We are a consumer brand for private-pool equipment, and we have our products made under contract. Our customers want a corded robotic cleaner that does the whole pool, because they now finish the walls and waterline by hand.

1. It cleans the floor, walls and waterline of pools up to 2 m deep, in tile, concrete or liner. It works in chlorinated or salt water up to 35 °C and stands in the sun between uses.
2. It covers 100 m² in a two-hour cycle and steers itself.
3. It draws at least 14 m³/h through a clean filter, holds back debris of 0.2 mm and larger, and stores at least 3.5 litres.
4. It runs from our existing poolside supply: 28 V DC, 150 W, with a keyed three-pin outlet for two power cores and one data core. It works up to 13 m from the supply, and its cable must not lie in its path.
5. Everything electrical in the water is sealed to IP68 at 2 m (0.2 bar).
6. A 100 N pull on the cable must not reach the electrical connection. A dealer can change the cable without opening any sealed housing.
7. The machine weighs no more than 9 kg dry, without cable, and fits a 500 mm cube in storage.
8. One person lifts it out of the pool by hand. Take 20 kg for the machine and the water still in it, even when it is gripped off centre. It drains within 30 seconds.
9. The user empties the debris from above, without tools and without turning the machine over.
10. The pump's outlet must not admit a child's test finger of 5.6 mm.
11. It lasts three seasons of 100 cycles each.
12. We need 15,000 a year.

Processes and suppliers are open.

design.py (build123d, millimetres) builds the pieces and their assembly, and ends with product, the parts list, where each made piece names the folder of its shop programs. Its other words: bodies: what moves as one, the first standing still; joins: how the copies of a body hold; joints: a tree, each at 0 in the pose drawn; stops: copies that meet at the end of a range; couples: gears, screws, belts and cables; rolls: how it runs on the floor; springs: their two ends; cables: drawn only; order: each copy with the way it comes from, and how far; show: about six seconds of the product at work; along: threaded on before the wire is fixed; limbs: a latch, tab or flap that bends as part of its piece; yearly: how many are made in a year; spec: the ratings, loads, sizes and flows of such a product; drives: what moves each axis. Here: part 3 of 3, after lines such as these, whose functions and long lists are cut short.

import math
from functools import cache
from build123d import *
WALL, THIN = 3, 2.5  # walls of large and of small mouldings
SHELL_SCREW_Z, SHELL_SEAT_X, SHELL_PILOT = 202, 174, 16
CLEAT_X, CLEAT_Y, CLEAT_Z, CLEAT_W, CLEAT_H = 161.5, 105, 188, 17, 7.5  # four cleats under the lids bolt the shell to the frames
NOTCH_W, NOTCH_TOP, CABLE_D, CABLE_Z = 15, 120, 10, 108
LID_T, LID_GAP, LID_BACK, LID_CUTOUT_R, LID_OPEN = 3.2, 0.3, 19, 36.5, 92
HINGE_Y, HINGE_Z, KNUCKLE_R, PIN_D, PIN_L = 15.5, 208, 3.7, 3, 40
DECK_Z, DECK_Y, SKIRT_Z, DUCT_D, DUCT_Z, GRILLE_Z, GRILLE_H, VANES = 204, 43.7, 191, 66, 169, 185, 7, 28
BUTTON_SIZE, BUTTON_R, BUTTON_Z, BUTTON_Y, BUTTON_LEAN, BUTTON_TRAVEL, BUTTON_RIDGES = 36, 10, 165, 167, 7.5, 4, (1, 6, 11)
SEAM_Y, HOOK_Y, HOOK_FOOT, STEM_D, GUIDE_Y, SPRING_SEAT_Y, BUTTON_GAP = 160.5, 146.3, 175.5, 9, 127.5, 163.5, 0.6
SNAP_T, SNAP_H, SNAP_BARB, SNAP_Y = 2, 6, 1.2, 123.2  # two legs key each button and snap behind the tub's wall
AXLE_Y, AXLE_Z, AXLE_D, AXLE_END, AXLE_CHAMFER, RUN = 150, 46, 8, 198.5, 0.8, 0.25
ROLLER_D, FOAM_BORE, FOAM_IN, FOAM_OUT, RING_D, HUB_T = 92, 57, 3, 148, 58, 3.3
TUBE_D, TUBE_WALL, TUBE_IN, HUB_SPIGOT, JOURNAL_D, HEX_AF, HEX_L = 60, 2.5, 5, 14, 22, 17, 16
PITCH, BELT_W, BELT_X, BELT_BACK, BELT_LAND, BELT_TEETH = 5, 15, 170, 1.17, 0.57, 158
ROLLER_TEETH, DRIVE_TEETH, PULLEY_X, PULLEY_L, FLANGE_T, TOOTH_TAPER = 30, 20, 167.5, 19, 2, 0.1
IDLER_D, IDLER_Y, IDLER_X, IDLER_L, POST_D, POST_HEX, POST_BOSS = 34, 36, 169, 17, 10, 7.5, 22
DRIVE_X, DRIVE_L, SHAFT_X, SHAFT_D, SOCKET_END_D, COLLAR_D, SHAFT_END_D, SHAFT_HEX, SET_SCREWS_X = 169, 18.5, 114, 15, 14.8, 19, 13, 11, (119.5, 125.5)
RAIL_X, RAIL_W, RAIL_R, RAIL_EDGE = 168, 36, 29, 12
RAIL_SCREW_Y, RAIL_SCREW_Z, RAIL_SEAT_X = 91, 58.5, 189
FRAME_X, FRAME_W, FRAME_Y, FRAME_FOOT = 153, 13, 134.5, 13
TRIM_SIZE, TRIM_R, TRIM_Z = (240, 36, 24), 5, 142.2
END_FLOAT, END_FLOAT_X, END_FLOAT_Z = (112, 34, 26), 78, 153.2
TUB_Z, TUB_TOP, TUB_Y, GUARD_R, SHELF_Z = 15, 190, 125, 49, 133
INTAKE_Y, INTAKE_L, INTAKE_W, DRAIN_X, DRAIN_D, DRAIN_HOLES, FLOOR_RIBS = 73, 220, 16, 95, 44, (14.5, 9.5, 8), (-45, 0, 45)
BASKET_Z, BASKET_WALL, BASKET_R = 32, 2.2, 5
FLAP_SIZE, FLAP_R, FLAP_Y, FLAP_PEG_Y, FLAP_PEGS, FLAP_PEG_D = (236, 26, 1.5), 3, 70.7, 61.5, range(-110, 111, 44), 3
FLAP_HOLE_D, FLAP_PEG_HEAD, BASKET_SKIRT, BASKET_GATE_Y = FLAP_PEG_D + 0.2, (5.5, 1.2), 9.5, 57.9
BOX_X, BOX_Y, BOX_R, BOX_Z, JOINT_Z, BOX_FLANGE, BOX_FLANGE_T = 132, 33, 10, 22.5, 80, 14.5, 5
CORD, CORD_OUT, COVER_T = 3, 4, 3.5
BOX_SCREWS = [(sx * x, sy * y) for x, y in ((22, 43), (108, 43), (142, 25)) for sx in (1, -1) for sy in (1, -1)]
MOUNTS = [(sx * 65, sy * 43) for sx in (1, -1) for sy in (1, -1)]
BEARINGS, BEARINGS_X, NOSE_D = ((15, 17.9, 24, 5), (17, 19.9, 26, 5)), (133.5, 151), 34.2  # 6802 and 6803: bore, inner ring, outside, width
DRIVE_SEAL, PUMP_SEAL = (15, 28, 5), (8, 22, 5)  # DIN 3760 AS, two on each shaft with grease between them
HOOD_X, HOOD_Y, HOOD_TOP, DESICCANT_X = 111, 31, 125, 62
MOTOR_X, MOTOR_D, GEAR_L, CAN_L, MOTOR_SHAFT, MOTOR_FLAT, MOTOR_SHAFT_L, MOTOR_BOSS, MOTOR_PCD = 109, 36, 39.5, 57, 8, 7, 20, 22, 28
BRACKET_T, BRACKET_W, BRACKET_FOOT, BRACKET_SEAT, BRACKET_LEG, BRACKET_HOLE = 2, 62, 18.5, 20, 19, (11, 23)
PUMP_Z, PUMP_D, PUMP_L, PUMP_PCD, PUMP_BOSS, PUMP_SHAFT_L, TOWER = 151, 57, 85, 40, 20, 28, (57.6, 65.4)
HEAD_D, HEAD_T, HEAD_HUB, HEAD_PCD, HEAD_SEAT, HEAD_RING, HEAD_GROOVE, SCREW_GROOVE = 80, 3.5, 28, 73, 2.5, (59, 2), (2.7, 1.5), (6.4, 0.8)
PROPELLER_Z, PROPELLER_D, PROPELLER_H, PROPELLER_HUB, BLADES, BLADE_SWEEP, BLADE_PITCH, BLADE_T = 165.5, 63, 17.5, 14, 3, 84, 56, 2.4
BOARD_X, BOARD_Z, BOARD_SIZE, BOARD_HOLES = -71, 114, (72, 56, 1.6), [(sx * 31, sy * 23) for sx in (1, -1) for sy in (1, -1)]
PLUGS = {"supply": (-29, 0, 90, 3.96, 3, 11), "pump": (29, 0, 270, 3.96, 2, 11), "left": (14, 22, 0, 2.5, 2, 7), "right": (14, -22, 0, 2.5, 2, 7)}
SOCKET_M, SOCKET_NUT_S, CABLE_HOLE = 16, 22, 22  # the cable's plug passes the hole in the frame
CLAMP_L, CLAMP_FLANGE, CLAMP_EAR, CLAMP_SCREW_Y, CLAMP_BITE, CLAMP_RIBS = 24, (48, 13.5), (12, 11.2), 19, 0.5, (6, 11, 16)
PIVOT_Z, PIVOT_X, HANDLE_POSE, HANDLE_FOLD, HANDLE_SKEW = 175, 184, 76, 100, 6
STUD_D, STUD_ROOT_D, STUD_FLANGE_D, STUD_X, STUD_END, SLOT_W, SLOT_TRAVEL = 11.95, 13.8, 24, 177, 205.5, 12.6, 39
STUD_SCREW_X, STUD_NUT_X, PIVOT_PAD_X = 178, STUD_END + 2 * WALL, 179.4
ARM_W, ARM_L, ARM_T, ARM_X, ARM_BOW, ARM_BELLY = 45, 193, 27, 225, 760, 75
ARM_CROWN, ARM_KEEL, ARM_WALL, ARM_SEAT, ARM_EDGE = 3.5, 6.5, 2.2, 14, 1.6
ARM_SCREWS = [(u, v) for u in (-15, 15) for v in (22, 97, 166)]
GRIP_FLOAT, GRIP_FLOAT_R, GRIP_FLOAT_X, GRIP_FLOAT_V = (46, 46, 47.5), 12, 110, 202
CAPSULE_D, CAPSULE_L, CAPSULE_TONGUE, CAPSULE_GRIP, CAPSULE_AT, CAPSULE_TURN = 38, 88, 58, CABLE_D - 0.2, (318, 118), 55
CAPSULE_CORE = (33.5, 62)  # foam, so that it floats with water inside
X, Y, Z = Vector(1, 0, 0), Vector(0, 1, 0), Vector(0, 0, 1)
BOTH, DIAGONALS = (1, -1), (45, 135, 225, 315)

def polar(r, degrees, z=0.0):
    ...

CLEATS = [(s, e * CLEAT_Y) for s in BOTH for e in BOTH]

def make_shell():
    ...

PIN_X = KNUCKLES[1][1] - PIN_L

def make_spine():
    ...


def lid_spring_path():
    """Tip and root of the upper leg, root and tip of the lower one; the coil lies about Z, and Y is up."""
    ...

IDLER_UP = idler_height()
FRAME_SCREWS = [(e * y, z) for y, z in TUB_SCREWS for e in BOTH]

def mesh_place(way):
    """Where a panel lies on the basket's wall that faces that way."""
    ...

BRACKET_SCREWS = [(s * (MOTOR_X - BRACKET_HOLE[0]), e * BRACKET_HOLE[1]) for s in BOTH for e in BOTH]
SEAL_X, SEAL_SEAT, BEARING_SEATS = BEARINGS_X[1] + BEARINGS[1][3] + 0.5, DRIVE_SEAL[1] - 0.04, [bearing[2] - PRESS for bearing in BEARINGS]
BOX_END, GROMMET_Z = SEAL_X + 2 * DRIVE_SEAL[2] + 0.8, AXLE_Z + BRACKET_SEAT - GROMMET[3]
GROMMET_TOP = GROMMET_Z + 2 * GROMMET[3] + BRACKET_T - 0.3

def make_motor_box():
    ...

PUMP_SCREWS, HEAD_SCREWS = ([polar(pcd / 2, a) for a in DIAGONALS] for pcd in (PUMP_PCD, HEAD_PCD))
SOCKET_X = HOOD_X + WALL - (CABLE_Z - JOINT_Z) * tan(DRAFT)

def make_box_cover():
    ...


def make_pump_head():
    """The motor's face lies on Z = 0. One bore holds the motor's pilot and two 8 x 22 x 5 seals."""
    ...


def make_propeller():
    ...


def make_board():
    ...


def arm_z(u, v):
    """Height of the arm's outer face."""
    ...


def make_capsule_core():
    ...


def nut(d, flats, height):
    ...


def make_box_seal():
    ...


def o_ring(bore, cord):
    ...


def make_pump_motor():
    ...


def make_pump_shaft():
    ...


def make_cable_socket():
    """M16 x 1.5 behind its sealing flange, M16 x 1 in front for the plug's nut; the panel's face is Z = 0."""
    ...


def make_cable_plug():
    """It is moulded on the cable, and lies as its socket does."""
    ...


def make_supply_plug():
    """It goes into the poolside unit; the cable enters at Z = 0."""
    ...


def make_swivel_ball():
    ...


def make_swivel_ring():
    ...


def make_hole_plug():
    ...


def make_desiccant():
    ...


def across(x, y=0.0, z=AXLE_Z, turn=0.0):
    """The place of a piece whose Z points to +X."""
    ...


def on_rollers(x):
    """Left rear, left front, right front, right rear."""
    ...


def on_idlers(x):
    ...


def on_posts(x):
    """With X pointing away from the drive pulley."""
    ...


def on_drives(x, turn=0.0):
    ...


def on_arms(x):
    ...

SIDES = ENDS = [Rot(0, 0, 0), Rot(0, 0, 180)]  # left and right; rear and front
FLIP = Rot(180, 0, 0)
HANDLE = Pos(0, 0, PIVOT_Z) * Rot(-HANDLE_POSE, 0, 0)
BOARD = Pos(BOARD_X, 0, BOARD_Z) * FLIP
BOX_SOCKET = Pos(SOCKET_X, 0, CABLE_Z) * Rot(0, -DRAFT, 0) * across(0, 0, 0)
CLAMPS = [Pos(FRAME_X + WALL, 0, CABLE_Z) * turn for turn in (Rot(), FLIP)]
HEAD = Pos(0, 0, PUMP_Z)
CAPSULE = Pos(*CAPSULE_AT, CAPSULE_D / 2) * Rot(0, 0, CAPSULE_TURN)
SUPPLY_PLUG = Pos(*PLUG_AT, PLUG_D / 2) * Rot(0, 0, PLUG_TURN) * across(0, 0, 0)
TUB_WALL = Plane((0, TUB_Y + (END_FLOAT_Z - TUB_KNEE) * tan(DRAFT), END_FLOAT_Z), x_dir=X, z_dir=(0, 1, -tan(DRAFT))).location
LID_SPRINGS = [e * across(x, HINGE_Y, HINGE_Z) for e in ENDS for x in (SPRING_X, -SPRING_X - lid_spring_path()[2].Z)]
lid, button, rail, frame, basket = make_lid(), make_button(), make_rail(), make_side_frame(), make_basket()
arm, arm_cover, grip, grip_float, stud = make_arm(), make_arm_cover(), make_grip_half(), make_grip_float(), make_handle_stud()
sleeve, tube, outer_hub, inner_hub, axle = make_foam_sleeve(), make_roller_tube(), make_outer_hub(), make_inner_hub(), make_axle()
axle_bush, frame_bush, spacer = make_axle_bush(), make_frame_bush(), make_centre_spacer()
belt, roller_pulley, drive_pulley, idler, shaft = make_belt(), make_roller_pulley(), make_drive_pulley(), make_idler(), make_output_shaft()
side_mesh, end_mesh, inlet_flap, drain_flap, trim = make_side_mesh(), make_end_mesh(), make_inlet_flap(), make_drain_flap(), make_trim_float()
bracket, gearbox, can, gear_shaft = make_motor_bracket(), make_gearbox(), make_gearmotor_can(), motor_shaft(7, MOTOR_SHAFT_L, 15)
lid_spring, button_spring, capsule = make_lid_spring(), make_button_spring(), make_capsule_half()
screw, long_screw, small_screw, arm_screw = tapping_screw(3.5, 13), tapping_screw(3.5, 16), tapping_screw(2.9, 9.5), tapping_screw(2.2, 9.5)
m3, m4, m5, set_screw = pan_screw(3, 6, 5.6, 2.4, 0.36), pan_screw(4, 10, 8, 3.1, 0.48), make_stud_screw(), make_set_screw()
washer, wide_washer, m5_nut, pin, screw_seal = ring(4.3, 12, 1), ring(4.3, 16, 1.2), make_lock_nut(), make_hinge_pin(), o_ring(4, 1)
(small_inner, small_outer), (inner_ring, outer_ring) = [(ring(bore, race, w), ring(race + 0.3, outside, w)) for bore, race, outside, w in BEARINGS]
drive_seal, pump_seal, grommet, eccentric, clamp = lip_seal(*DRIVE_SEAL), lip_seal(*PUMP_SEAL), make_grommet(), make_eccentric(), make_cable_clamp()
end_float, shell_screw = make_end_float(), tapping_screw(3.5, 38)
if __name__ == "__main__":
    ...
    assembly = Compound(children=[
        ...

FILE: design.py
        Pos() * make_shell(),  # Shell-1
        Pos() * make_spine(),  # Spine-1
        *[s * across(FRAME_X, 0, 0) * frame for s in SIDES],  # Side frame
        *[s * across(FRAME_X + WALL, 0, TRIM_Z) * trim for s in SIDES],  # Trim float
        *[e * TUB_WALL * Pos(s * END_FLOAT_X, 0, 0) * end_float for e in ENDS for s in BOTH],  # End float
        *[p * rail for p in on_drives(RAIL_X)],  # Rail
        *[s * Pos(DRAIN_X, 0, TUB_Z) * drain_flap for s in SIDES],  # Drain flap
        *[s * across(FRAME_X + WALL, y, z) * screw for s in SIDES for y, z in FRAME_SCREWS],  # Frame screw
        *[s * across(RAIL_SEAT_X + THIN, e * RAIL_SCREW_Y, RAIL_SCREW_Z) * screw for s in SIDES for e in BOTH],  # Rail screw
        *[s * across(SHELL_SEAT_X + THIN, 0, SHELL_SCREW_Z) * shell_screw for s in SIDES],  # Shell screw
        *[Pos(s * CLEAT_X, y, CLEAT_Z + WALL) * long_screw for s, y in CLEATS],  # Cleat screw
        *[e * lid for e in ENDS],  # Lid
        *[e * Pos(0, HINGE_Y, HINGE_Z) * s * across(PIN_X, 0, 0) * pin for e in ENDS for s in SIDES],  # Hinge pin
        *[p * lid_spring for p in LID_SPRINGS],  # Lid spring
        *[e * button for e in ENDS],  # Button
        *[e * Pos(0, GUIDE_Y, BUTTON_Z) * Rot(-90, 0, 0) * button_spring for e in ENDS],  # Button spring
        *[e * basket for e in ENDS],  # Basket
        *[e * mesh_place(way) * side_mesh for e in ENDS for way in (Y, -Y)],  # Side mesh
        *[e * mesh_place(way) * end_mesh for e in ENDS for way in (X, -X)],  # End mesh
        *[e * Pos(0, FLAP_Y, BASKET_Z + BASKET_WALL) * inlet_flap for e in ENDS],  # Inlet flap
        *[across(-AXLE_END, e * AXLE_Y) * axle for e in BOTH],  # Axle
        *[across(-WALL / 2, e * AXLE_Y) * spacer for e in BOTH],  # Centre spacer
        *[p * sleeve for p in on_rollers(FOAM_IN)],  # Foam sleeve
        *[p * tube for p in on_rollers(TUBE_IN)],  # Roller tube
        *[p * inner_hub for p in on_rollers(FOAM_IN)],  # Inner hub
        *[p * axle_bush for p in on_rollers(FOAM_IN)],  # Axle bush
        *[p * outer_hub for p in on_rollers(FOAM_OUT)],  # Outer hub
        *[p * frame_bush for p in on_rollers(FRAME_X)],  # Frame bush
        *[p * roller_pulley for p in on_rollers(PULLEY_X)],  # Roller pulley
        *[p * belt for p in on_drives(BELT_X)],  # Belt
        *[p * FLIP * idler for p in on_idlers(IDLER_X + IDLER_L - 0.3)],  # Idler
        *[p * eccentric for p in on_posts(IDLER_X)],  # Eccentric
        *[p * washer for p in on_posts(IDLER_X + IDLER_L + THIN)],  # Idler washer
        *[p * long_screw for p in on_posts(IDLER_X + IDLER_L + THIN + 1)],  # Idler screw
        *[p * drive_pulley for p in on_drives(DRIVE_X)],  # Drive pulley
        *[p * wide_washer for p in on_drives(DRIVE_X + DRIVE_L)],  # Pulley washer
        *[p * m4 for p in on_drives(DRIVE_X + DRIVE_L + 1.2)],  # Pulley screw
        Pos() * make_motor_box(),  # Motor box-1
        Pos() * make_box_cover(),  # Box cover-1
        Pos(0, 0, JOINT_Z - 0.28 * CORD) * make_box_seal(),  # Box seal-1
        *[Pos(x, y, JOINT_Z + COVER_T) * screw for x, y in BOX_SCREWS],  # Box screw
        *[Pos(x, y, JOINT_Z - BOX_FLANGE_T - WALL) * FLIP * long_screw for x, y in MOUNTS],  # Mount screw
        *[p * bracket for p in on_drives(MOTOR_X)],  # Motor bracket
        *[Pos(x, y, GROMMET_Z) * grommet for x, y in BRACKET_SCREWS],  # Grommet
        *[Pos(x, y, GROMMET_TOP) * washer for x, y in BRACKET_SCREWS],  # Bracket washer
        *[Pos(x, y, GROMMET_TOP + 1) * screw for x, y in BRACKET_SCREWS],  # Bracket screw
        *[p * gearbox for p in on_drives(MOTOR_X)],  # Gearbox
        *[p * can for p in on_drives(MOTOR_X)],  # Drive motor
        *[p * gear_shaft for p in on_drives(MOTOR_X, 90)],  # Gearbox shaft
        *[p * Pos(polar(MOTOR_PCD / 2, a)) * m3 for p in on_drives(MOTOR_X + BRACKET_T) for a in DIAGONALS],  # Gearbox screw
        *[p * shaft for p in on_drives(SHAFT_X)],  # Output shaft
        *[s * Pos(x, 0, AXLE_Z + MOTOR_FLAT - MOTOR_SHAFT / 2 + 5) * set_screw for s in SIDES for x in SET_SCREWS_X],  # Set screw
        *[p * small_inner for p in on_drives(BEARINGS_X[0])],  # Small bearing inner ring
        *[p * small_outer for p in on_drives(BEARINGS_X[0])],  # Small bearing outer ring
        *[p * inner_ring for p in on_drives(BEARINGS_X[1])],  # Bearing inner ring
        *[p * outer_ring for p in on_drives(BEARINGS_X[1])],  # Bearing outer ring
        *[p * Pos(0, 0, k * DRIVE_SEAL[2]) * drive_seal for p in on_drives(SEAL_X) for k in range(2)],  # Drive seal
        HEAD * make_pump_head(),  # Pump head-1
        HEAD * Pos(0, 0, HEAD_GROOVE[1] / 2) * o_ring(*HEAD_RING),  # Head seal-1
        *[HEAD * Pos(p + Z * HEAD_T) * long_screw for p in HEAD_SCREWS],  # Head screw
        HEAD * make_pump_motor(),  # Pump motor-1
        HEAD * make_pump_shaft(),  # Pump shaft-1
        *[HEAD * Pos(0, 0, HEAD_SEAT + k * PUMP_SEAL[2]) * pump_seal for k in range(2)],  # Pump seal
        *[HEAD * Pos(p + Z * HEAD_T) * m4 for p in PUMP_SCREWS],  # Pump screw
        *[HEAD * Pos(p + Z * (HEAD_T - SCREW_GROOVE[1] / 2)) * screw_seal for p in PUMP_SCREWS],  # Screw seal
        Pos(0, 0, PROPELLER_Z) * make_propeller(),  # Propeller-1
        Pos(0, 0, PROPELLER_Z + PROPELLER_H) * m4,  # Propeller screw-1
        BOARD * make_board(),  # Board-1
        *[BOARD * Pos(x, y, BOARD_SIZE[2]) * small_screw for x, y in BOARD_HOLES],  # Board screw
        Pos(DESICCANT_X, 0, HOOD_TOP - WALL) * make_desiccant(),  # Desiccant-1
        BOX_SOCKET * make_cable_socket(),  # Cable socket-1
        BOX_SOCKET * Pos(0, 0, -WALL - 5) * nut(SOCKET_M, SOCKET_NUT_S, 5),  # Socket nut-1
        BOX_SOCKET * make_cable_plug(),  # Cable plug-1
        *[p * clamp for p in CLAMPS],  # Cable clamp
        *[p * Pos(CLAMP_EAR[0], -CLAMP_EAR[1], WALL) * screw for p in CLAMPS],  # Clamp screw
        *[across(FRAME_X + 2 * WALL, e * CLAMP_SCREW_Y, CABLE_Z) * screw for e in BOTH],  # Flange screw
        SIDES[1] * across(FRAME_X + WALL, 0, CABLE_Z) * make_hole_plug(),  # Hole plug-1
        *[CAPSULE * Rot(a, 0, 0) * capsule for a in (180, 0)],  # Capsule half
        CAPSULE * across(-CAPSULE_CORE[1] / 2, 0, 0) * make_capsule_core(),  # Capsule core-1
        SUPPLY_PLUG * make_supply_plug(),  # Supply plug-1
        *[p * arm for p in on_arms(ARM_X)],  # Arm
        *[p * arm_cover for p in on_arms(ARM_X)],  # Arm cover
        *[p * Pos(u, v, arm_z(u, v) - ARM_SEAT) * FLIP * arm_screw for p in on_arms(ARM_X) for u, v in ARM_SCREWS],  # Arm screw
        *[HANDLE * s * Rot(90, 0, 0) * grip for s in SIDES],  # Grip half
        *[p * Pos(0, GRIP_FLOAT_V, 0) * grip_float for p in on_arms(GRIP_FLOAT_X)],  # Grip float
        *[p * stud for p in on_arms(STUD_X)],  # Handle stud
        *[p * m5_nut for p in on_arms(STUD_NUT_X)],  # Stud nut
        *[p * FLIP * m5 for p in on_arms(STUD_SCREW_X)],  # Stud screw
        on_arms(PIVOT_X)[1] * make_swivel_ball(),  # Swivel ball-1
        on_arms(PIVOT_X)[1] * make_swivel_ring(),  # Swivel ring-1
    ])

# ---------------------------------------------------------------- product
def made(folder, material, finish, **more):
    return {"folder": folder, "material": material, "finish": finish, **more}


def bought(name, finish, material, grams, **more):
    return {"bought": name, "finish": finish, "material": material, "grams": grams, **more}


def thread(male, d, pitch, start, end):
    return {"male": male, "d": d, "pitch": pitch, "from": list(start), "to": list(end)}


def each(name, first, last=None):
    return [f"{name}-{k}" for k in range(first, (last or first) + 1)]


def put(copies, way=None, travel=30, **more):
    return {"put": copies if isinstance(copies, list) else [copies], **({"from": list(way), "travel": travel} if way else {}), **more}


def group(name, *steps):
    return {"group": name, "steps": list(steps)}


def hinge(name, at, axis=X, **more):
    return {"name": name, "type": "hinge", "on": "chassis", "moves": name, "at": list(at), "axis": list(axis), **more}


def spot(place, *point):
    return list((place * Pos(*point)).position)


def lead(d, finish, *points):
    """A cable on the chassis; each point is a place and the way it runs there."""
    return {"d": d, "finish": finish, "through": [["chassis", list(at), list(way)] for at, way in points]}


def pin_place(plug, k):
    """Where core k leaves a plug of the board."""
    x, y, along, pitch, cores, height = PLUGS[plug]
    return Vector(spot(BOARD, Vector(x, y, BOARD_SIZE[2] + height) + polar((k - (cores - 1) / 2) * pitch, along)))


BLUE, GREY, BLACK, WHITE, DARK_FOAM = "#2b87b0 plastic", "#6c6f72 plastic", "#1c1c1e plastic", "#e8e8e4 plastic", "#222224 rubber"
SIDE_NAMES, END_NAMES = [(1, "left", 1), (2, "right", -1)], [(1, "rear", 1), (2, "front", -1)]
CORNERS = [(1, "left rear", 1, 1), (2, "left front", 1, -1), (3, "right front", -1, -1), (4, "right rear", -1, 1)]
GEARMOTOR, PUMP_MOTOR = "planetary gear motor 36 mm, 24 V, 60 rpm, 3 N m", "DC motor 57 mm, 24 V 75 W, 2800 rpm, 0.25 N m, stainless shaft"
CAN_END, FLAP_FOLD = MOTOR_X - GEAR_L - CAN_L - 6, FLAP_PEG_Y + FLAP_PEG_HEAD[0] / 2 + 1.5 - FLAP_Y

pieces = {
    "Tub": made("tub", "ABS", BLACK), "Shell": made("shell", "ASA", BLUE), "Spine": made("spine", "ASA", BLUE),
    "Side frame": made("side_frame", "PP-GF30", BLACK), "Trim float": made("trim_float", "foam", DARK_FOAM), "Rail": made("rail", "ASA", GREY),
    "End float": made("end_float", "foam", DARK_FOAM), "Capsule core": made("capsule_core", "foam", "white"),
    "Drain flap": made("drain_flap", "silicone", "black rubber"), "Lid": made("lid", "ASA", GREY), "Button": made("button", "acetal (POM)", GREY),
    "Lid spring": made("lid_spring", "stainless spring steel 301", "stainless steel"), "Button spring": made("button_spring", "stainless steel 304", "stainless steel"),
    "Basket": made("basket", "PP", WHITE, set=True), "Side mesh": made("side_mesh", "fabric", "white"), "End mesh": made("end_mesh", "fabric", "white"),
    "Inlet flap": made("inlet_flap", "rubber EPDM", "black rubber"),
    "Axle": made("axle", "stainless steel 316", "stainless steel"), "Centre spacer": made("centre_spacer", "acetal (POM)", BLACK),
    "Foam sleeve": made("foam_sleeve", "foam", DARK_FOAM), "Roller tube": made("roller_tube", "ABS", BLACK),
    "Inner hub": made("inner_hub", "ABS", BLACK), "Outer hub": made("outer_hub", "ABS", WHITE),
    "Axle bush": made("axle_bush", "acetal (POM)", BLACK), "Frame bush": made("frame_bush", "acetal (POM)", BLACK),
    "Roller pulley": made("roller_pulley", "acetal (POM)", BLACK), "Drive pulley": made("drive_pulley", "acetal (POM)", BLACK), "Idler": made("idler", "acetal (POM)", WHITE),

    "Eccentric": made("eccentric", "ABS", BLACK), "Cable clamp": made("cable_clamp", "PP-GF30", BLACK), "Pump head": made("pump_head", "aluminium 6061-T6", "black anodised aluminium"),
    "Motor box": made("motor_box", "PC-ABS", BLACK), "Box cover": made("box_cover", "PC-ABS", BLACK),
    "Motor bracket": made("motor_bracket", "stainless steel 304", "stainless steel"), "Propeller": made("propeller", "PP-GF30", BLACK), "Board": made("board", "FR4", "green"),
    "Output shaft": made("output_shaft", "stainless steel 316", "stainless steel"),
    "Arm": made("arm", "ASA", GREY), "Arm cover": made("arm_cover", "ASA", GREY), "Grip half": made("grip_half", "ASA", GREY), "Grip float": made("grip_float", "foam", "white"),
    "Handle stud": made("handle_stud", "acetal (POM)", GREY), "Capsule half": made("capsule_half", "ABS", "#c9ccce plastic"),
    # Gearbox, set, pulley, pump and propeller screws have a patch of thread locker, which the sizes leave out
    **{name: {"bought": size, "finish": "stainless steel", "material": "stainless steel 316"} for size, names in {
        "TAPPING 3.5x13": ("Frame screw", "Rail screw", "Box screw", "Bracket screw", "Clamp screw", "Flange screw"), "TAPPING 3.5x16": ("Mount screw", "Idler screw", "Cleat screw", "Head screw"),
        "TAPPING 3.5x38": ("Shell screw",), "TAPPING 2.9x9.5": ("Board screw",), "TAPPING 2.2x9.5": ("Arm screw",), "ISO7045 M3x6": ("Gearbox screw",),
        "ISO7045 M4x10": ("Pulley screw", "Pump screw", "Propeller screw"), "ISO4026 M4x5": ("Set screw",), "ISO7380 M5x40": ("Stud screw",),
        "ISO7040 M5": ("Stud nut",)}.items() for name in names},
    **{name: bought("washer ISO 7093 4.3 x 12 x 1, A4", "stainless steel", "stainless steel 316", 0.8) for name in ("Idler washer", "Bracket washer")},
    "Pulley washer": bought("penny washer M4, 16 x 1.2, A4", "stainless steel", "stainless steel 316", 1.8),
    "Grommet": bought("rubber grommet for a 10 mm hole, 10 x 7, 2 mm panel", "black rubber", "rubber EPDM", 0.6, flexible=True),
    "Small bearing inner ring": {"bought": "BEARING 6802"}, "Small bearing outer ring": {"bought": "BEARING 6802"},
    "Bearing inner ring": {"bought": "BEARING 6803"}, "Bearing outer ring": {"bought": "BEARING 6803"},
    **{name: bought("polymer spherical plain bearing 12 x 22 x 10 for use under water, PET ball in an acetal ring", BLACK, material, grams)
       for name, material, grams in (("Swivel ball", "PET", 1.6), ("Swivel ring", "acetal (POM)", 1.3))},
    "Hinge pin": bought("headed, knurled hinge pin 3 x 40, A4", "stainless steel", "stainless steel 316", 2.4),
    "Supply plug": bought("keyed cable plug with lock nut and cord grip, 3 pins, 10 A, IP68", BLACK, "PA6", 28),
    "Belt": bought(f"timing belt HTD {BELT_TEETH * PITCH}-5M-{BELT_W}, corded polyurethane", "#e6dc9a rubber", "TPU", 40, flexible=True),
    "Gearbox": bought(GEARMOTOR, "steel", "steel and zinc", 181.7, threads=[thread(False, 3, 0.5, p, p - Z * 7) for p in (polar(MOTOR_PCD / 2, a) for a in DIAGONALS)]),
    "Drive motor": bought(GEARMOTOR, "zinc steel", "steel and copper", 215), "Gearbox shaft": bought(GEARMOTOR, "steel", "steel", 11),
    "Pump motor": bought(PUMP_MOTOR, "zinc steel", "steel and copper", 860, threads=[thread(False, 4, 0.7, (p.X, p.Y, 0), (p.X, p.Y, -8)) for p in PUMP_SCREWS]),
    "Pump shaft": bought(PUMP_MOTOR, "stainless steel", "stainless steel 316", 40, threads=[thread(False, 4, 0.7, (0, 0, PUMP_SHAFT_L), (0, 0, PUMP_SHAFT_L - 10))]),
    "Drive seal": bought("rotary shaft seal 15 x 28 x 5, type AS, nbr, with stainless spring", "black rubber", "rubber NBR", 4.5),
    "Pump seal": bought("rotary shaft seal 8 x 22 x 5, type AS, nbr, with stainless spring", "black rubber", "rubber NBR", 3.6),
    "Box seal": bought("O-ring 208 x 3, NBR", "black rubber", "rubber NBR", 6), "Screw seal": bought("O-ring 4 x 1, NBR", "black rubber", "rubber NBR", 0.02),
    "Head seal": bought("O-ring 59 x 2, NBR", "black rubber", "rubber NBR", 0.7),
    "Cable socket": bought("keyed panel socket M16, 3 poles, 10 A, IP68, potted, with sealing ring", BLACK, "PA6", 7,
                           threads=[thread(True, SOCKET_M, 1.5, (0, 0, 0), (0, 0, -8)), thread(True, SOCKET_M, 1, (0, 0, 3), (0, 0, 12))]),
    "Socket nut": bought("lock nut M16 x 1.5, nylon", BLACK, "PA6", 1.5, threads=[thread(False, SOCKET_M, 1.5, (0, 0, 0), (0, 0, 5))]),
    "Cable plug": bought("keyed, moulded cable plug with coupling nut M16 x 1, 3 pins, 10 A, IP68", BLACK, "PA6", 9, threads=[thread(False, SOCKET_M, 1, (0, 0, 4), (0, 0, 12))]),
    "Hole plug": bought("blanking plug for a 22 mm hole", BLACK, "LDPE", 1.2), "Desiccant": bought("self-adhesive silica gel sachet 10 g", "white", "silica gel", 10),
}

bodies = {
    "chassis": ["Tub-1"],
    **{f"{side} drive": [f"{n}-{k}" for n in ("Gearbox shaft", "Output shaft", "Small bearing inner ring", "Bearing inner ring", "Drive pulley", "Pulley washer", "Pulley screw")] + each("Set screw", 2 * k - 1, 2 * k)
       for k, side, _ in SIDE_NAMES},
    "propeller": ["Pump shaft-1", "Propeller-1", "Propeller screw-1"],
    **{f"{corner} roller": [f"{n}-{k}" for n in ("Foam sleeve", "Roller tube", "Inner hub", "Axle bush", "Outer hub", "Roller pulley")] for k, corner, *_ in CORNERS},
    **{f"{corner} idler": each("Idler", k) for k, corner, *_ in CORNERS},
    **{f"{end} lid": each("Lid", k) for k, end, _ in END_NAMES},
    **{f"{end} button": each("Button", k) for k, end, _ in END_NAMES},
    **{f"{end} basket": each("Basket", k) + each("Inlet flap", k) + each("Side mesh", 2 * k - 1, 2 * k) + each("End mesh", 2 * k - 1, 2 * k) for k, end, _ in END_NAMES},
    "handle": [c for n in ("Arm", "Arm cover", "Grip half", "Grip float", "Handle stud", "Stud nut", "Stud screw") for c in each(n, 1, 2)] + each("Arm screw", 1, 12),
    "swivel": ["Swivel ball-1"],
}

joins = [
    *[[f"{a}-{k}", f"{b}-{k}", how] for k in range(1, 5) for a, b, how in (("Foam sleeve", "Roller tube", "press"), ("Inner hub", "Roller tube", "glue"), ("Outer hub", "Roller tube", "glue"),
                                                                            ("Axle bush", "Inner hub", "press"), ("Roller pulley", "Outer hub", "press"))],
    *[[f"{a}-{k}", f"{b}-{(k + 1) // 2}", how] for k in range(1, 5) for a, b, how in (("Frame bush", "Side frame", "press"), ("Side mesh", "Basket", "weld"), ("End mesh", "Basket", "weld"))],
    *[[f"{a}-{k}", b, how] for k in range(1, 5) for a, b, how in (("Hinge pin", "Spine-1", "press"), ("End float", "Tub-1", "glue"), ("Drive seal", "Motor box-1", "press"))],
    *[[f"{a}-{k}", f"{b}-{k}", how] for k in (1, 2) for a, b, how in (("Trim float", "Side frame", "press"), ("Basket", "Inlet flap", "stake"), ("Drive pulley", "Output shaft", "press"),
                                                                      ("Small bearing inner ring", "Output shaft", "press"), ("Bearing inner ring", "Output shaft", "press"))],
    *[[f"{a}-{k}", b, how] for k in (1, 2) for a, b, how in (("Drain flap", "Tub-1", "snap"), ("Small bearing outer ring", "Motor box-1", "press"), ("Bearing outer ring", "Motor box-1", "press"),
                                                             ("Pump seal", "Pump head-1", "press"))],
    ["Desiccant-1", "Box cover-1", "glue"], ["Hole plug-1", "Side frame-2", "snap"],
    ["Capsule half-1", "Capsule half-2", "weld"], ["Grip half-1", "Grip half-2", "weld"], ["Swivel ring-1", "Shell-1", "press"],
]

joints = [
    *[hinge(f"{side} drive", (s * BEARINGS_X[1], 0, AXLE_Z)) for _, side, s in SIDE_NAMES],
    hinge("propeller", (0, 0, PUMP_Z), Z),
    *[hinge(f"{corner} roller", (s * FRAME_X, e * AXLE_Y, AXLE_Z)) for _, corner, s, e in CORNERS],
    *[hinge(f"{corner} idler", (s * IDLER_X, e * IDLER_Y, AXLE_Z + IDLER_UP)) for _, corner, s, e in CORNERS],
    *[{"name": f"{end} button", "type": "slide", "on": "chassis", "moves": f"{end} button", "at": [0, e * BUTTON_Y, BUTTON_Z], "axis": [0, -e, 0], "range": [0, BUTTON_TRAVEL]} for _, end, e in END_NAMES],
    *[hinge(f"{end} lid", (0, e * HINGE_Y, HINGE_Z), X * e, range=[0, LID_OPEN], after={f"{end} button": BUTTON_TRAVEL}, holds_by=[f"Button-{k}", f"Lid-{k}"]) for k, end, e in END_NAMES],
    *[{"name": f"{end} basket", "type": "slide", "on": "chassis", "moves": f"{end} basket", "at": [0, e * INTAKE_Y, BASKET_Z], "axis": [0, 0, 1], "range": [0, 200], "comes_out": True, "holds_by": "hand",
       "after": {f"{end} button": BUTTON_TRAVEL, f"{end} lid": LID_OPEN}} for _, end, e in END_NAMES],
    {**hinge("handle skew", (-PIVOT_X, 0, PIVOT_Z), Z, range=[-HANDLE_SKEW, HANDLE_SKEW], after={"handle swing": HANDLE_POSE}, holds_by="load"), "moves": "swivel"},
    {**hinge("handle swing", (-PIVOT_X, 0, PIVOT_Z), range=[HANDLE_POSE - HANDLE_FOLD, HANDLE_POSE + HANDLE_FOLD], holds_by="posed"), "on": "swivel", "moves": "handle"},
]

couples = [c for k, corner, s, _ in CORNERS for side, n in [(corner.split()[0], (k + 1) // 2)] for c in (
    {"follows": f"{corner} roller", "drive": f"{side} drive", "between": [f"Roller pulley-{k}", f"Drive pulley-{n}"], "belt": f"Belt-{n}"},
    {"follows": f"{corner} idler", "drive": f"{side} drive", "between": [f"Idler-{k}", f"Drive pulley-{n}"], "belt": f"Belt-{n}", "crossed": True})]

springs = [
    *[{"copy": f"Button spring-{k}", "from": ["chassis", [0, e * GUIDE_Y, BUTTON_Z]], "to": [f"{end} button", [0, e * SPRING_SEAT_Y, BUTTON_Z]]} for k, end, e in END_NAMES],
    *[{"copy": f"Lid spring-{k + 1}", "from": ["chassis", spot(p, lid_spring_path()[3])], "to": [f"{END_NAMES[k // 2][1]} lid", spot(p, lid_spring_path()[0])]} for k, p in enumerate(LID_SPRINGS)],
]

limbs = [
    *[{"name": f"{end} inlet flap", "of": f"Inlet flap-{k}", "box": [[-FLAP_SIZE[0] / 2 - 1, FLAP_FOLD, -1], [FLAP_SIZE[0] / 2 + 1, FLAP_SIZE[1], FLAP_SIZE[2] + 1]],
       "at": [0, e * (FLAP_Y + FLAP_FOLD), BASKET_Z + BASKET_WALL + FLAP_SIZE[2] / 2], "axis": [e, 0, 0], "range": [0, 60]} for k, end, e in END_NAMES],
    *[{"name": f"{end} button leg {n}", "of": f"Button-{k}", "box": [[s * BUTTON_SIZE / 2 - 2 * SNAP_T, SNAP_Y - 5, BUTTON_Z - SNAP_H], [s * BUTTON_SIZE / 2 + 2 * SNAP_T, HOOK_Y - 0.5, BUTTON_Z + SNAP_H]],
       "at": [e * s * (BUTTON_SIZE - SNAP_T) / 2, e * HOOK_Y, BUTTON_Z], "axis": [0, 0, -s], "range": [0, 3]} for k, end, e in END_NAMES for n, s in enumerate(BOTH, 1)],
]

# The shell's wall and the lids' catches cam the buttons in
PRESSED = {name: [0, -e * BUTTON_TRAVEL, 0] for k, end, e in END_NAMES for name in (f"Button-{k}", f"{end} button leg 1", f"{end} button leg 2")}
order = [
    *[step for k, side, s in SIDE_NAMES for step in (
        group(f"{side} gearmotor", put([f"{n}-{k}" for n in ("Gearbox", "Drive motor", "Gearbox shaft")]), put(each("Motor bracket", k), X * s, 45),
              put(each("Gearbox screw", 4 * k - 3, 4 * k), X * s), put(each("Grommet", 2 * k - 1, 2 * k), Z)),
        group(f"{side} shaft", put(each("Output shaft", k)), put([f"Small bearing {n} ring-{k}" for n in ("inner", "outer")], X * -s), put([f"Bearing {n} ring-{k}" for n in ("inner", "outer")], X * s, 45)))],
    group("pump", put("Pump head-1"), put(["Pump motor-1", "Pump shaft-1"], -Z, 40), put(each("Screw seal", 1, 4), Z), put(each("Pump screw", 1, 4), Z),
          put("Pump seal-1", Z), put("Pump seal-2", Z), put("Propeller-1", Z), put("Propeller screw-1", Z), put("Head seal-1", -Z, 100)),
    group("cover", put("Box cover-1"), put("@pump", Z, 100), put(each("Head screw", 1, 4), Z, 50),
          put("Cable socket-1", BOX_SOCKET.z_axis.direction, 50), put("Socket nut-1", path=[list(BOX_SOCKET.z_axis.direction * -8), [0, 0, -70]]),
          put("Board-1", -Z, 60), put(each("Board screw", 1, 4), -Z, 60), put("Desiccant-1", -Z, 70)),
    group("motor unit", put("Motor box-1"),
          *[step for k, side, s in SIDE_NAMES for step in (  # the seals go on last, over the shaft's plain end
              put(f"@{side} gearmotor", Z, 70), put(f"@{side} shaft", X * s, 60), put(each("Set screw", 2 * k - 1, 2 * k), Z, 40),
              *[put(each(n, 2 * k - 1, 2 * k), Z) for n in ("Bracket washer", "Bracket screw")], *[put(seal, X * s, 40) for seal in each("Drive seal", 2 * k - 1, 2 * k)])],
          put("Box seal-1", Z), put("@cover", Z), put(each("Box screw", 1, len(BOX_SCREWS)), Z, 90)),
    *[group(f"{side} frame", put(each("Side frame", k)), put(each("Frame bush", 2 * k - 1, 2 * k), X * -s), put(each("Trim float", k), X * s, 45), *steps)
      for (k, side, s), steps in zip(SIDE_NAMES, ([], [put("Hole plug-1", -X, 45)]))],
    *[step for k, corner, s, _ in CORNERS for step in (
        group(f"{corner} hub", put(each("Inner hub", k)), put(each("Axle bush", k), X * -s)),
        group(f"{corner} roller", put(each("Roller tube", k)), put(f"@{corner} hub", X * -s), put(each("Foam sleeve", k), X * s, 150), put(each("Outer hub", k), X * s)))],
    *[group(f"{end} axle", put(each("Axle", k)), put(each("Centre spacer", k), X, 210), put(f"@left {end} roller", X, 210), put(f"@right {end} roller", -X, 210)) for k, end, _ in END_NAMES],
    *[group(f"{end} basket", put(each("Basket", k)), put(each("Inlet flap", k), Z, 190), *[put(each(n, 2 * k - j), way * e * (2 * j - 1), 40) for n, way in (("Side mesh", Y), ("End mesh", X)) for j in (1, 0)])
      for k, end, e in END_NAMES],
    *[group(f"{side} arm", put(each("Arm", k)), put(each("Arm cover", k), X * s), put(each("Arm screw", 6 * k - 5, 6 * k), X * -s, 70), put(each("Stud nut", k), X * s)) for k, side, s in SIDE_NAMES],
    group("handle", put("Grip half-1"), put(each("Grip float", 1, 2), HANDLE.y_axis.direction, 60), put("@left arm", HANDLE.y_axis.direction, 60), put("@right arm", HANDLE.y_axis.direction, 60),
          put("Grip half-2", HANDLE.y_axis.direction, 60)),
    group("shell", put("Shell-1"), put(["Swivel ring-1", "Swivel ball-1"], -X), put("@handle", Z, 90), *[put(each(n, k), X * -s, 50) for k, _, s in SIDE_NAMES for n in ("Handle stud", "Stud screw")]),
    group("capsule", put("Capsule half-1"), put("Capsule core-1", Z), put("Capsule half-2", Z)),
    group("clamp", put("Cable clamp-1"), put("Cable clamp-2", -Z), put("Clamp screw-1", Z), put("Clamp screw-2", -Z)),
    # The lids are pinned on standing open, where their springs are nearly slack
    group("lids", put("Spine-1"), put(each("Lid spring", 1, 4), Z), *[put(each("Lid", k), Z, 40) for k in (1, 2)],
          *[put(each("Hinge pin", k), path=[[-s * (PIN_L + 1), 0, 0], [0, 0, 30]]) for k, s in zip(range(1, 5), (1, -1, -1, 1))]),
    put("Tub-1"), put(each("Drain flap", 1, 2), -Z), *[put(each("End float", 2 * k - 1, 2 * k), Z, 60) for k in (1, 2)], put("@motor unit", Z, 180),
    put("@left frame", X, 60), put(each("Frame screw", 1, 6), X, 50),
    put("@rear axle", -X, 400), put("@front axle", -X, 400), put("@right frame", -X, 60), put(each("Frame screw", 7, 12), -X, 50), put(each("Mount screw", 1, 4), -Z, 80),
    *[step for k, _, s in SIDE_NAMES for step in (
        *[put(each(n, 2 * k - 1, 2 * k), X * s, 40) for n in ("Roller pulley", "Idler")], *[put(each(n, k), X * s, 40) for n in ("Belt", "Drive pulley", "Pulley washer", "Pulley screw")],
        *[put(each(n, 2 * k - 1, 2 * k), X * s, 40) for n in ("Eccentric", "Idler washer", "Idler screw")], put(each("Rail", k), X * s, 40), put(each("Rail screw", 2 * k - 1, 2 * k), X * s, 40))],
    put("Cable plug-1", path=[list(BOX_SOCKET.z_axis.direction * 12), [80, 0, 0]]), put("@clamp", X, 50), put(each("Flange screw", 1, 2), X, 50),
    *[put(each(n, k), Y * e, 80) for k, _, e in END_NAMES for n in ("Button spring", "Button")],
    put("@shell", Z, 140, aside=PRESSED), put(each("Cleat screw", 1, 4), Z, 50), *[put(f"@{end} basket", Z, 190) for _, end, _ in END_NAMES],
    put("@lids", Z, 60, aside=PRESSED), *[put(each("Shell screw", k), X * s, 60) for k, _, s in SIDE_NAMES],  # with these two out, spine and lids lift off the motor unit
    put("@capsule", Z), put("Supply plug-1", Z),
]

# Supply: 28 V DC, 5.4 A from the poolside unit, by two 1.5 mm2 cores (0.35 ohm there and back) and a data core in the floating cable, through the motor unit's socket to plug J1.
# The unit's own limit cuts off a short; the 8 A fuse and the surge diode on the board guard against a wrong source.
# 28 V rail: the pump motor by a MOSFET with shunt and flywheel diode on J2, pulsed to 24 V; each gearmotor by an H-bridge with shunt on J3 and J4, pulsed to 54 rpm, which gives 10.4 m/min.
#   In service the pump (0.16 N m) takes 2.4 A from the rail and each drive 0.4 A: 3.2 A in all.
#   At rated torque the pump would take 3.4 A (4 A in the motor) and each drive 1.2 A (1.5 A): the controller sums the three shunts, and slows the pump to keep the rail under 5.3 A.
#   Peak torque comes only at low speed, on short pulses: each bridge chops at 2.8 A (6 N m, 1.2 A from the rail), and the controller's comparator ends a pump pulse at 7.5 A (0.5 N m, 1.6 A from the rail).
#   A motor that stays at its limit for a second is switched off, and so is a pump that runs light in air.
# 5 V rail: a regulator on the board (20 mA) for the controller; 3.3 V from it for the accelerometer, which tells floor from wall, which end is up, and the knock of an obstacle.
# No brakes or encoders; the power key of the poolside unit cuts the supply. The drives' leads lie in a loop, so that the cover lifts 150 mm while they are plugged in.
out, back = CAPSULE.x_axis.direction, PUMP_Z - PUMP_L - 6
cables = [
    lead(CABLE_D, "#2f8fe0 rubber", (spot(BOX_SOCKET, 0, 0, 21), X), ((FRAME_X, 0, CABLE_Z), X), ((205, 0, CABLE_Z), X), ((262, 32, 62), (0.45, 0.6, -0.66)),
         (spot(CAPSULE, -CAPSULE_L / 2, 0, 0), out), (CAPSULE.position, out)),
    lead(CABLE_D, "#2f8fe0 rubber", (CAPSULE.position, out), (spot(CAPSULE, CAPSULE_L / 2, 0, 0), out), *((spot(SUPPLY_PLUG, 0, 0, z), SUPPLY_PLUG.z_axis.direction) for z in (0, 23))),
    *[lead(d, colour, ((SOCKET_X - 4, y, CABLE_Z + z), -X), ((96, y, CABLE_Z + z), -X), ((66, 15 + y, 86 + z), (-1, 0.6, -1)), ((30, 26.5 + y, 58 + z), -X), ((-30, 26.5 + y, 58 + z), -X),
           ((-70, 14 + y, 76 + z), (-1, -0.5, 0.4)), (pin_place("supply", k), Z))
      for k, (d, colour, y, z) in enumerate(((2.4, "red rubber", -1.6, -1), (2.4, "black rubber", 1.6, -1), (1.4, "yellow rubber", 0, 1.6)))],
    *[lead(2, colour, (pin_place("pump", k), -Z), ((-38, e * 12, 78), (0.2, e * 0.5, -1)), ((-22, e * 20, back + 1), X), ((-2.4, e * 20, back + 1), X))
      for k, (colour, e) in enumerate((("red rubber", 1), ("black rubber", -1)))],
    *[lead(1.5, colour, (pin_place(side, k), -Z), ((-45, e * (22 + s), 72), (0.6, e * 0.2, -1)), ((-24, e * lane, 52), X), ((75, e * lane, 52), X), ((83, e * lane, 44), -Z), ((75, e * lane, 36), -X),
           ((s * (CAN_END + 2) + 16, e * lane, 37), -X), ((s * (CAN_END + 2), e * 12.2, AXLE_Z), (0, -e, 0.3)))
      for _, side, s in SIDE_NAMES for lane in [25 - 2 * s] for k, (colour, e) in enumerate((("red rubber", 1), ("black rubber", -1)))],
]

product = {
    "name": "Robotic pool cleaner", "yearly": 15000, "pieces": pieces, "bodies": bodies, "joins": joins, "joints": joints, "couples": couples, "springs": springs, "cables": cables, "order": order, "limbs": limbs,
    "stops": [stop for k, end, e in END_NAMES for stop in ({"joint": f"{end} lid", "at": LID_OPEN, "between": [f"Lid-{k}", "Shell-1"]},
                                                           {"joint": f"{end} button", "at": BUTTON_TRAVEL, "between": [f"Button-{k}", "Tub-1"]},
                                                           {"joint": "handle swing", "at": HANDLE_POSE - e * HANDLE_FOLD, "between": [f"Grip half-{3 - k}", "Shell-1"]},
                                                           {"joint": "handle skew", "at": e * HANDLE_SKEW, "between": ["Handle stud-1", "Shell-1"]})],
    "drives": [*[{"joint": f"{side} drive", "by": [f"Gearbox-{k}", f"Gearbox shaft-{k}"], "rated": 3, "peak": 6, "speed": 324} for k, side, _ in SIDE_NAMES],
               {"joint": "propeller", "by": ["Pump motor-1", "Pump shaft-1"], "rated": 0.25, "peak": 0.5, "speed": 16800}],
    "rolls": {"along": [0, -1, 0], "wheels": [[f"{corner} roller", f"Foam sleeve-{k}"] for k, corner, *_ in CORNERS], "driven_by": "left rear roller"},
    "show": [{"move": {"handle swing": HANDLE_POSE}, "seconds": 0.8},
             {"move": {"left drive": 720, "right drive": 720, "propeller": 3600, "handle skew": HANDLE_SKEW - 1}, "seconds": 2.4, "steady": True},
             {"move": {"left drive": 360, "right drive": 360, "propeller": 5400, "handle skew": 0}, "seconds": 1.2, "steady": True},
             *[{"move": {f"{end} {name}": value for _, end, _ in END_NAMES}, "seconds": seconds} for name, value, seconds in (("button", BUTTON_TRAVEL, 0.3), ("lid", LID_OPEN, 0.7), ("basket", 120, 1))]],
    "spec": {"size": [2 * ARM_X, None, None], "grams": 8000, "volts": 28, "watts": 150, "ip": 68,
             "loads": [*[{"joint": f"{side} drive", "newton_metres": 3} for _, side, _ in SIDE_NAMES], {"in": "Motor box-1", "bar": 0.2}],
             "flows": [{"of": "water", "bar": 0.05, "in": [0, e * INTAKE_Y, TUB_Z + 2], "out": [DUCT_D / 4, 0, DECK_Z - 2], "open": {f"{end} inlet flap": 60}} for _, end, e in END_NAMES]},
}
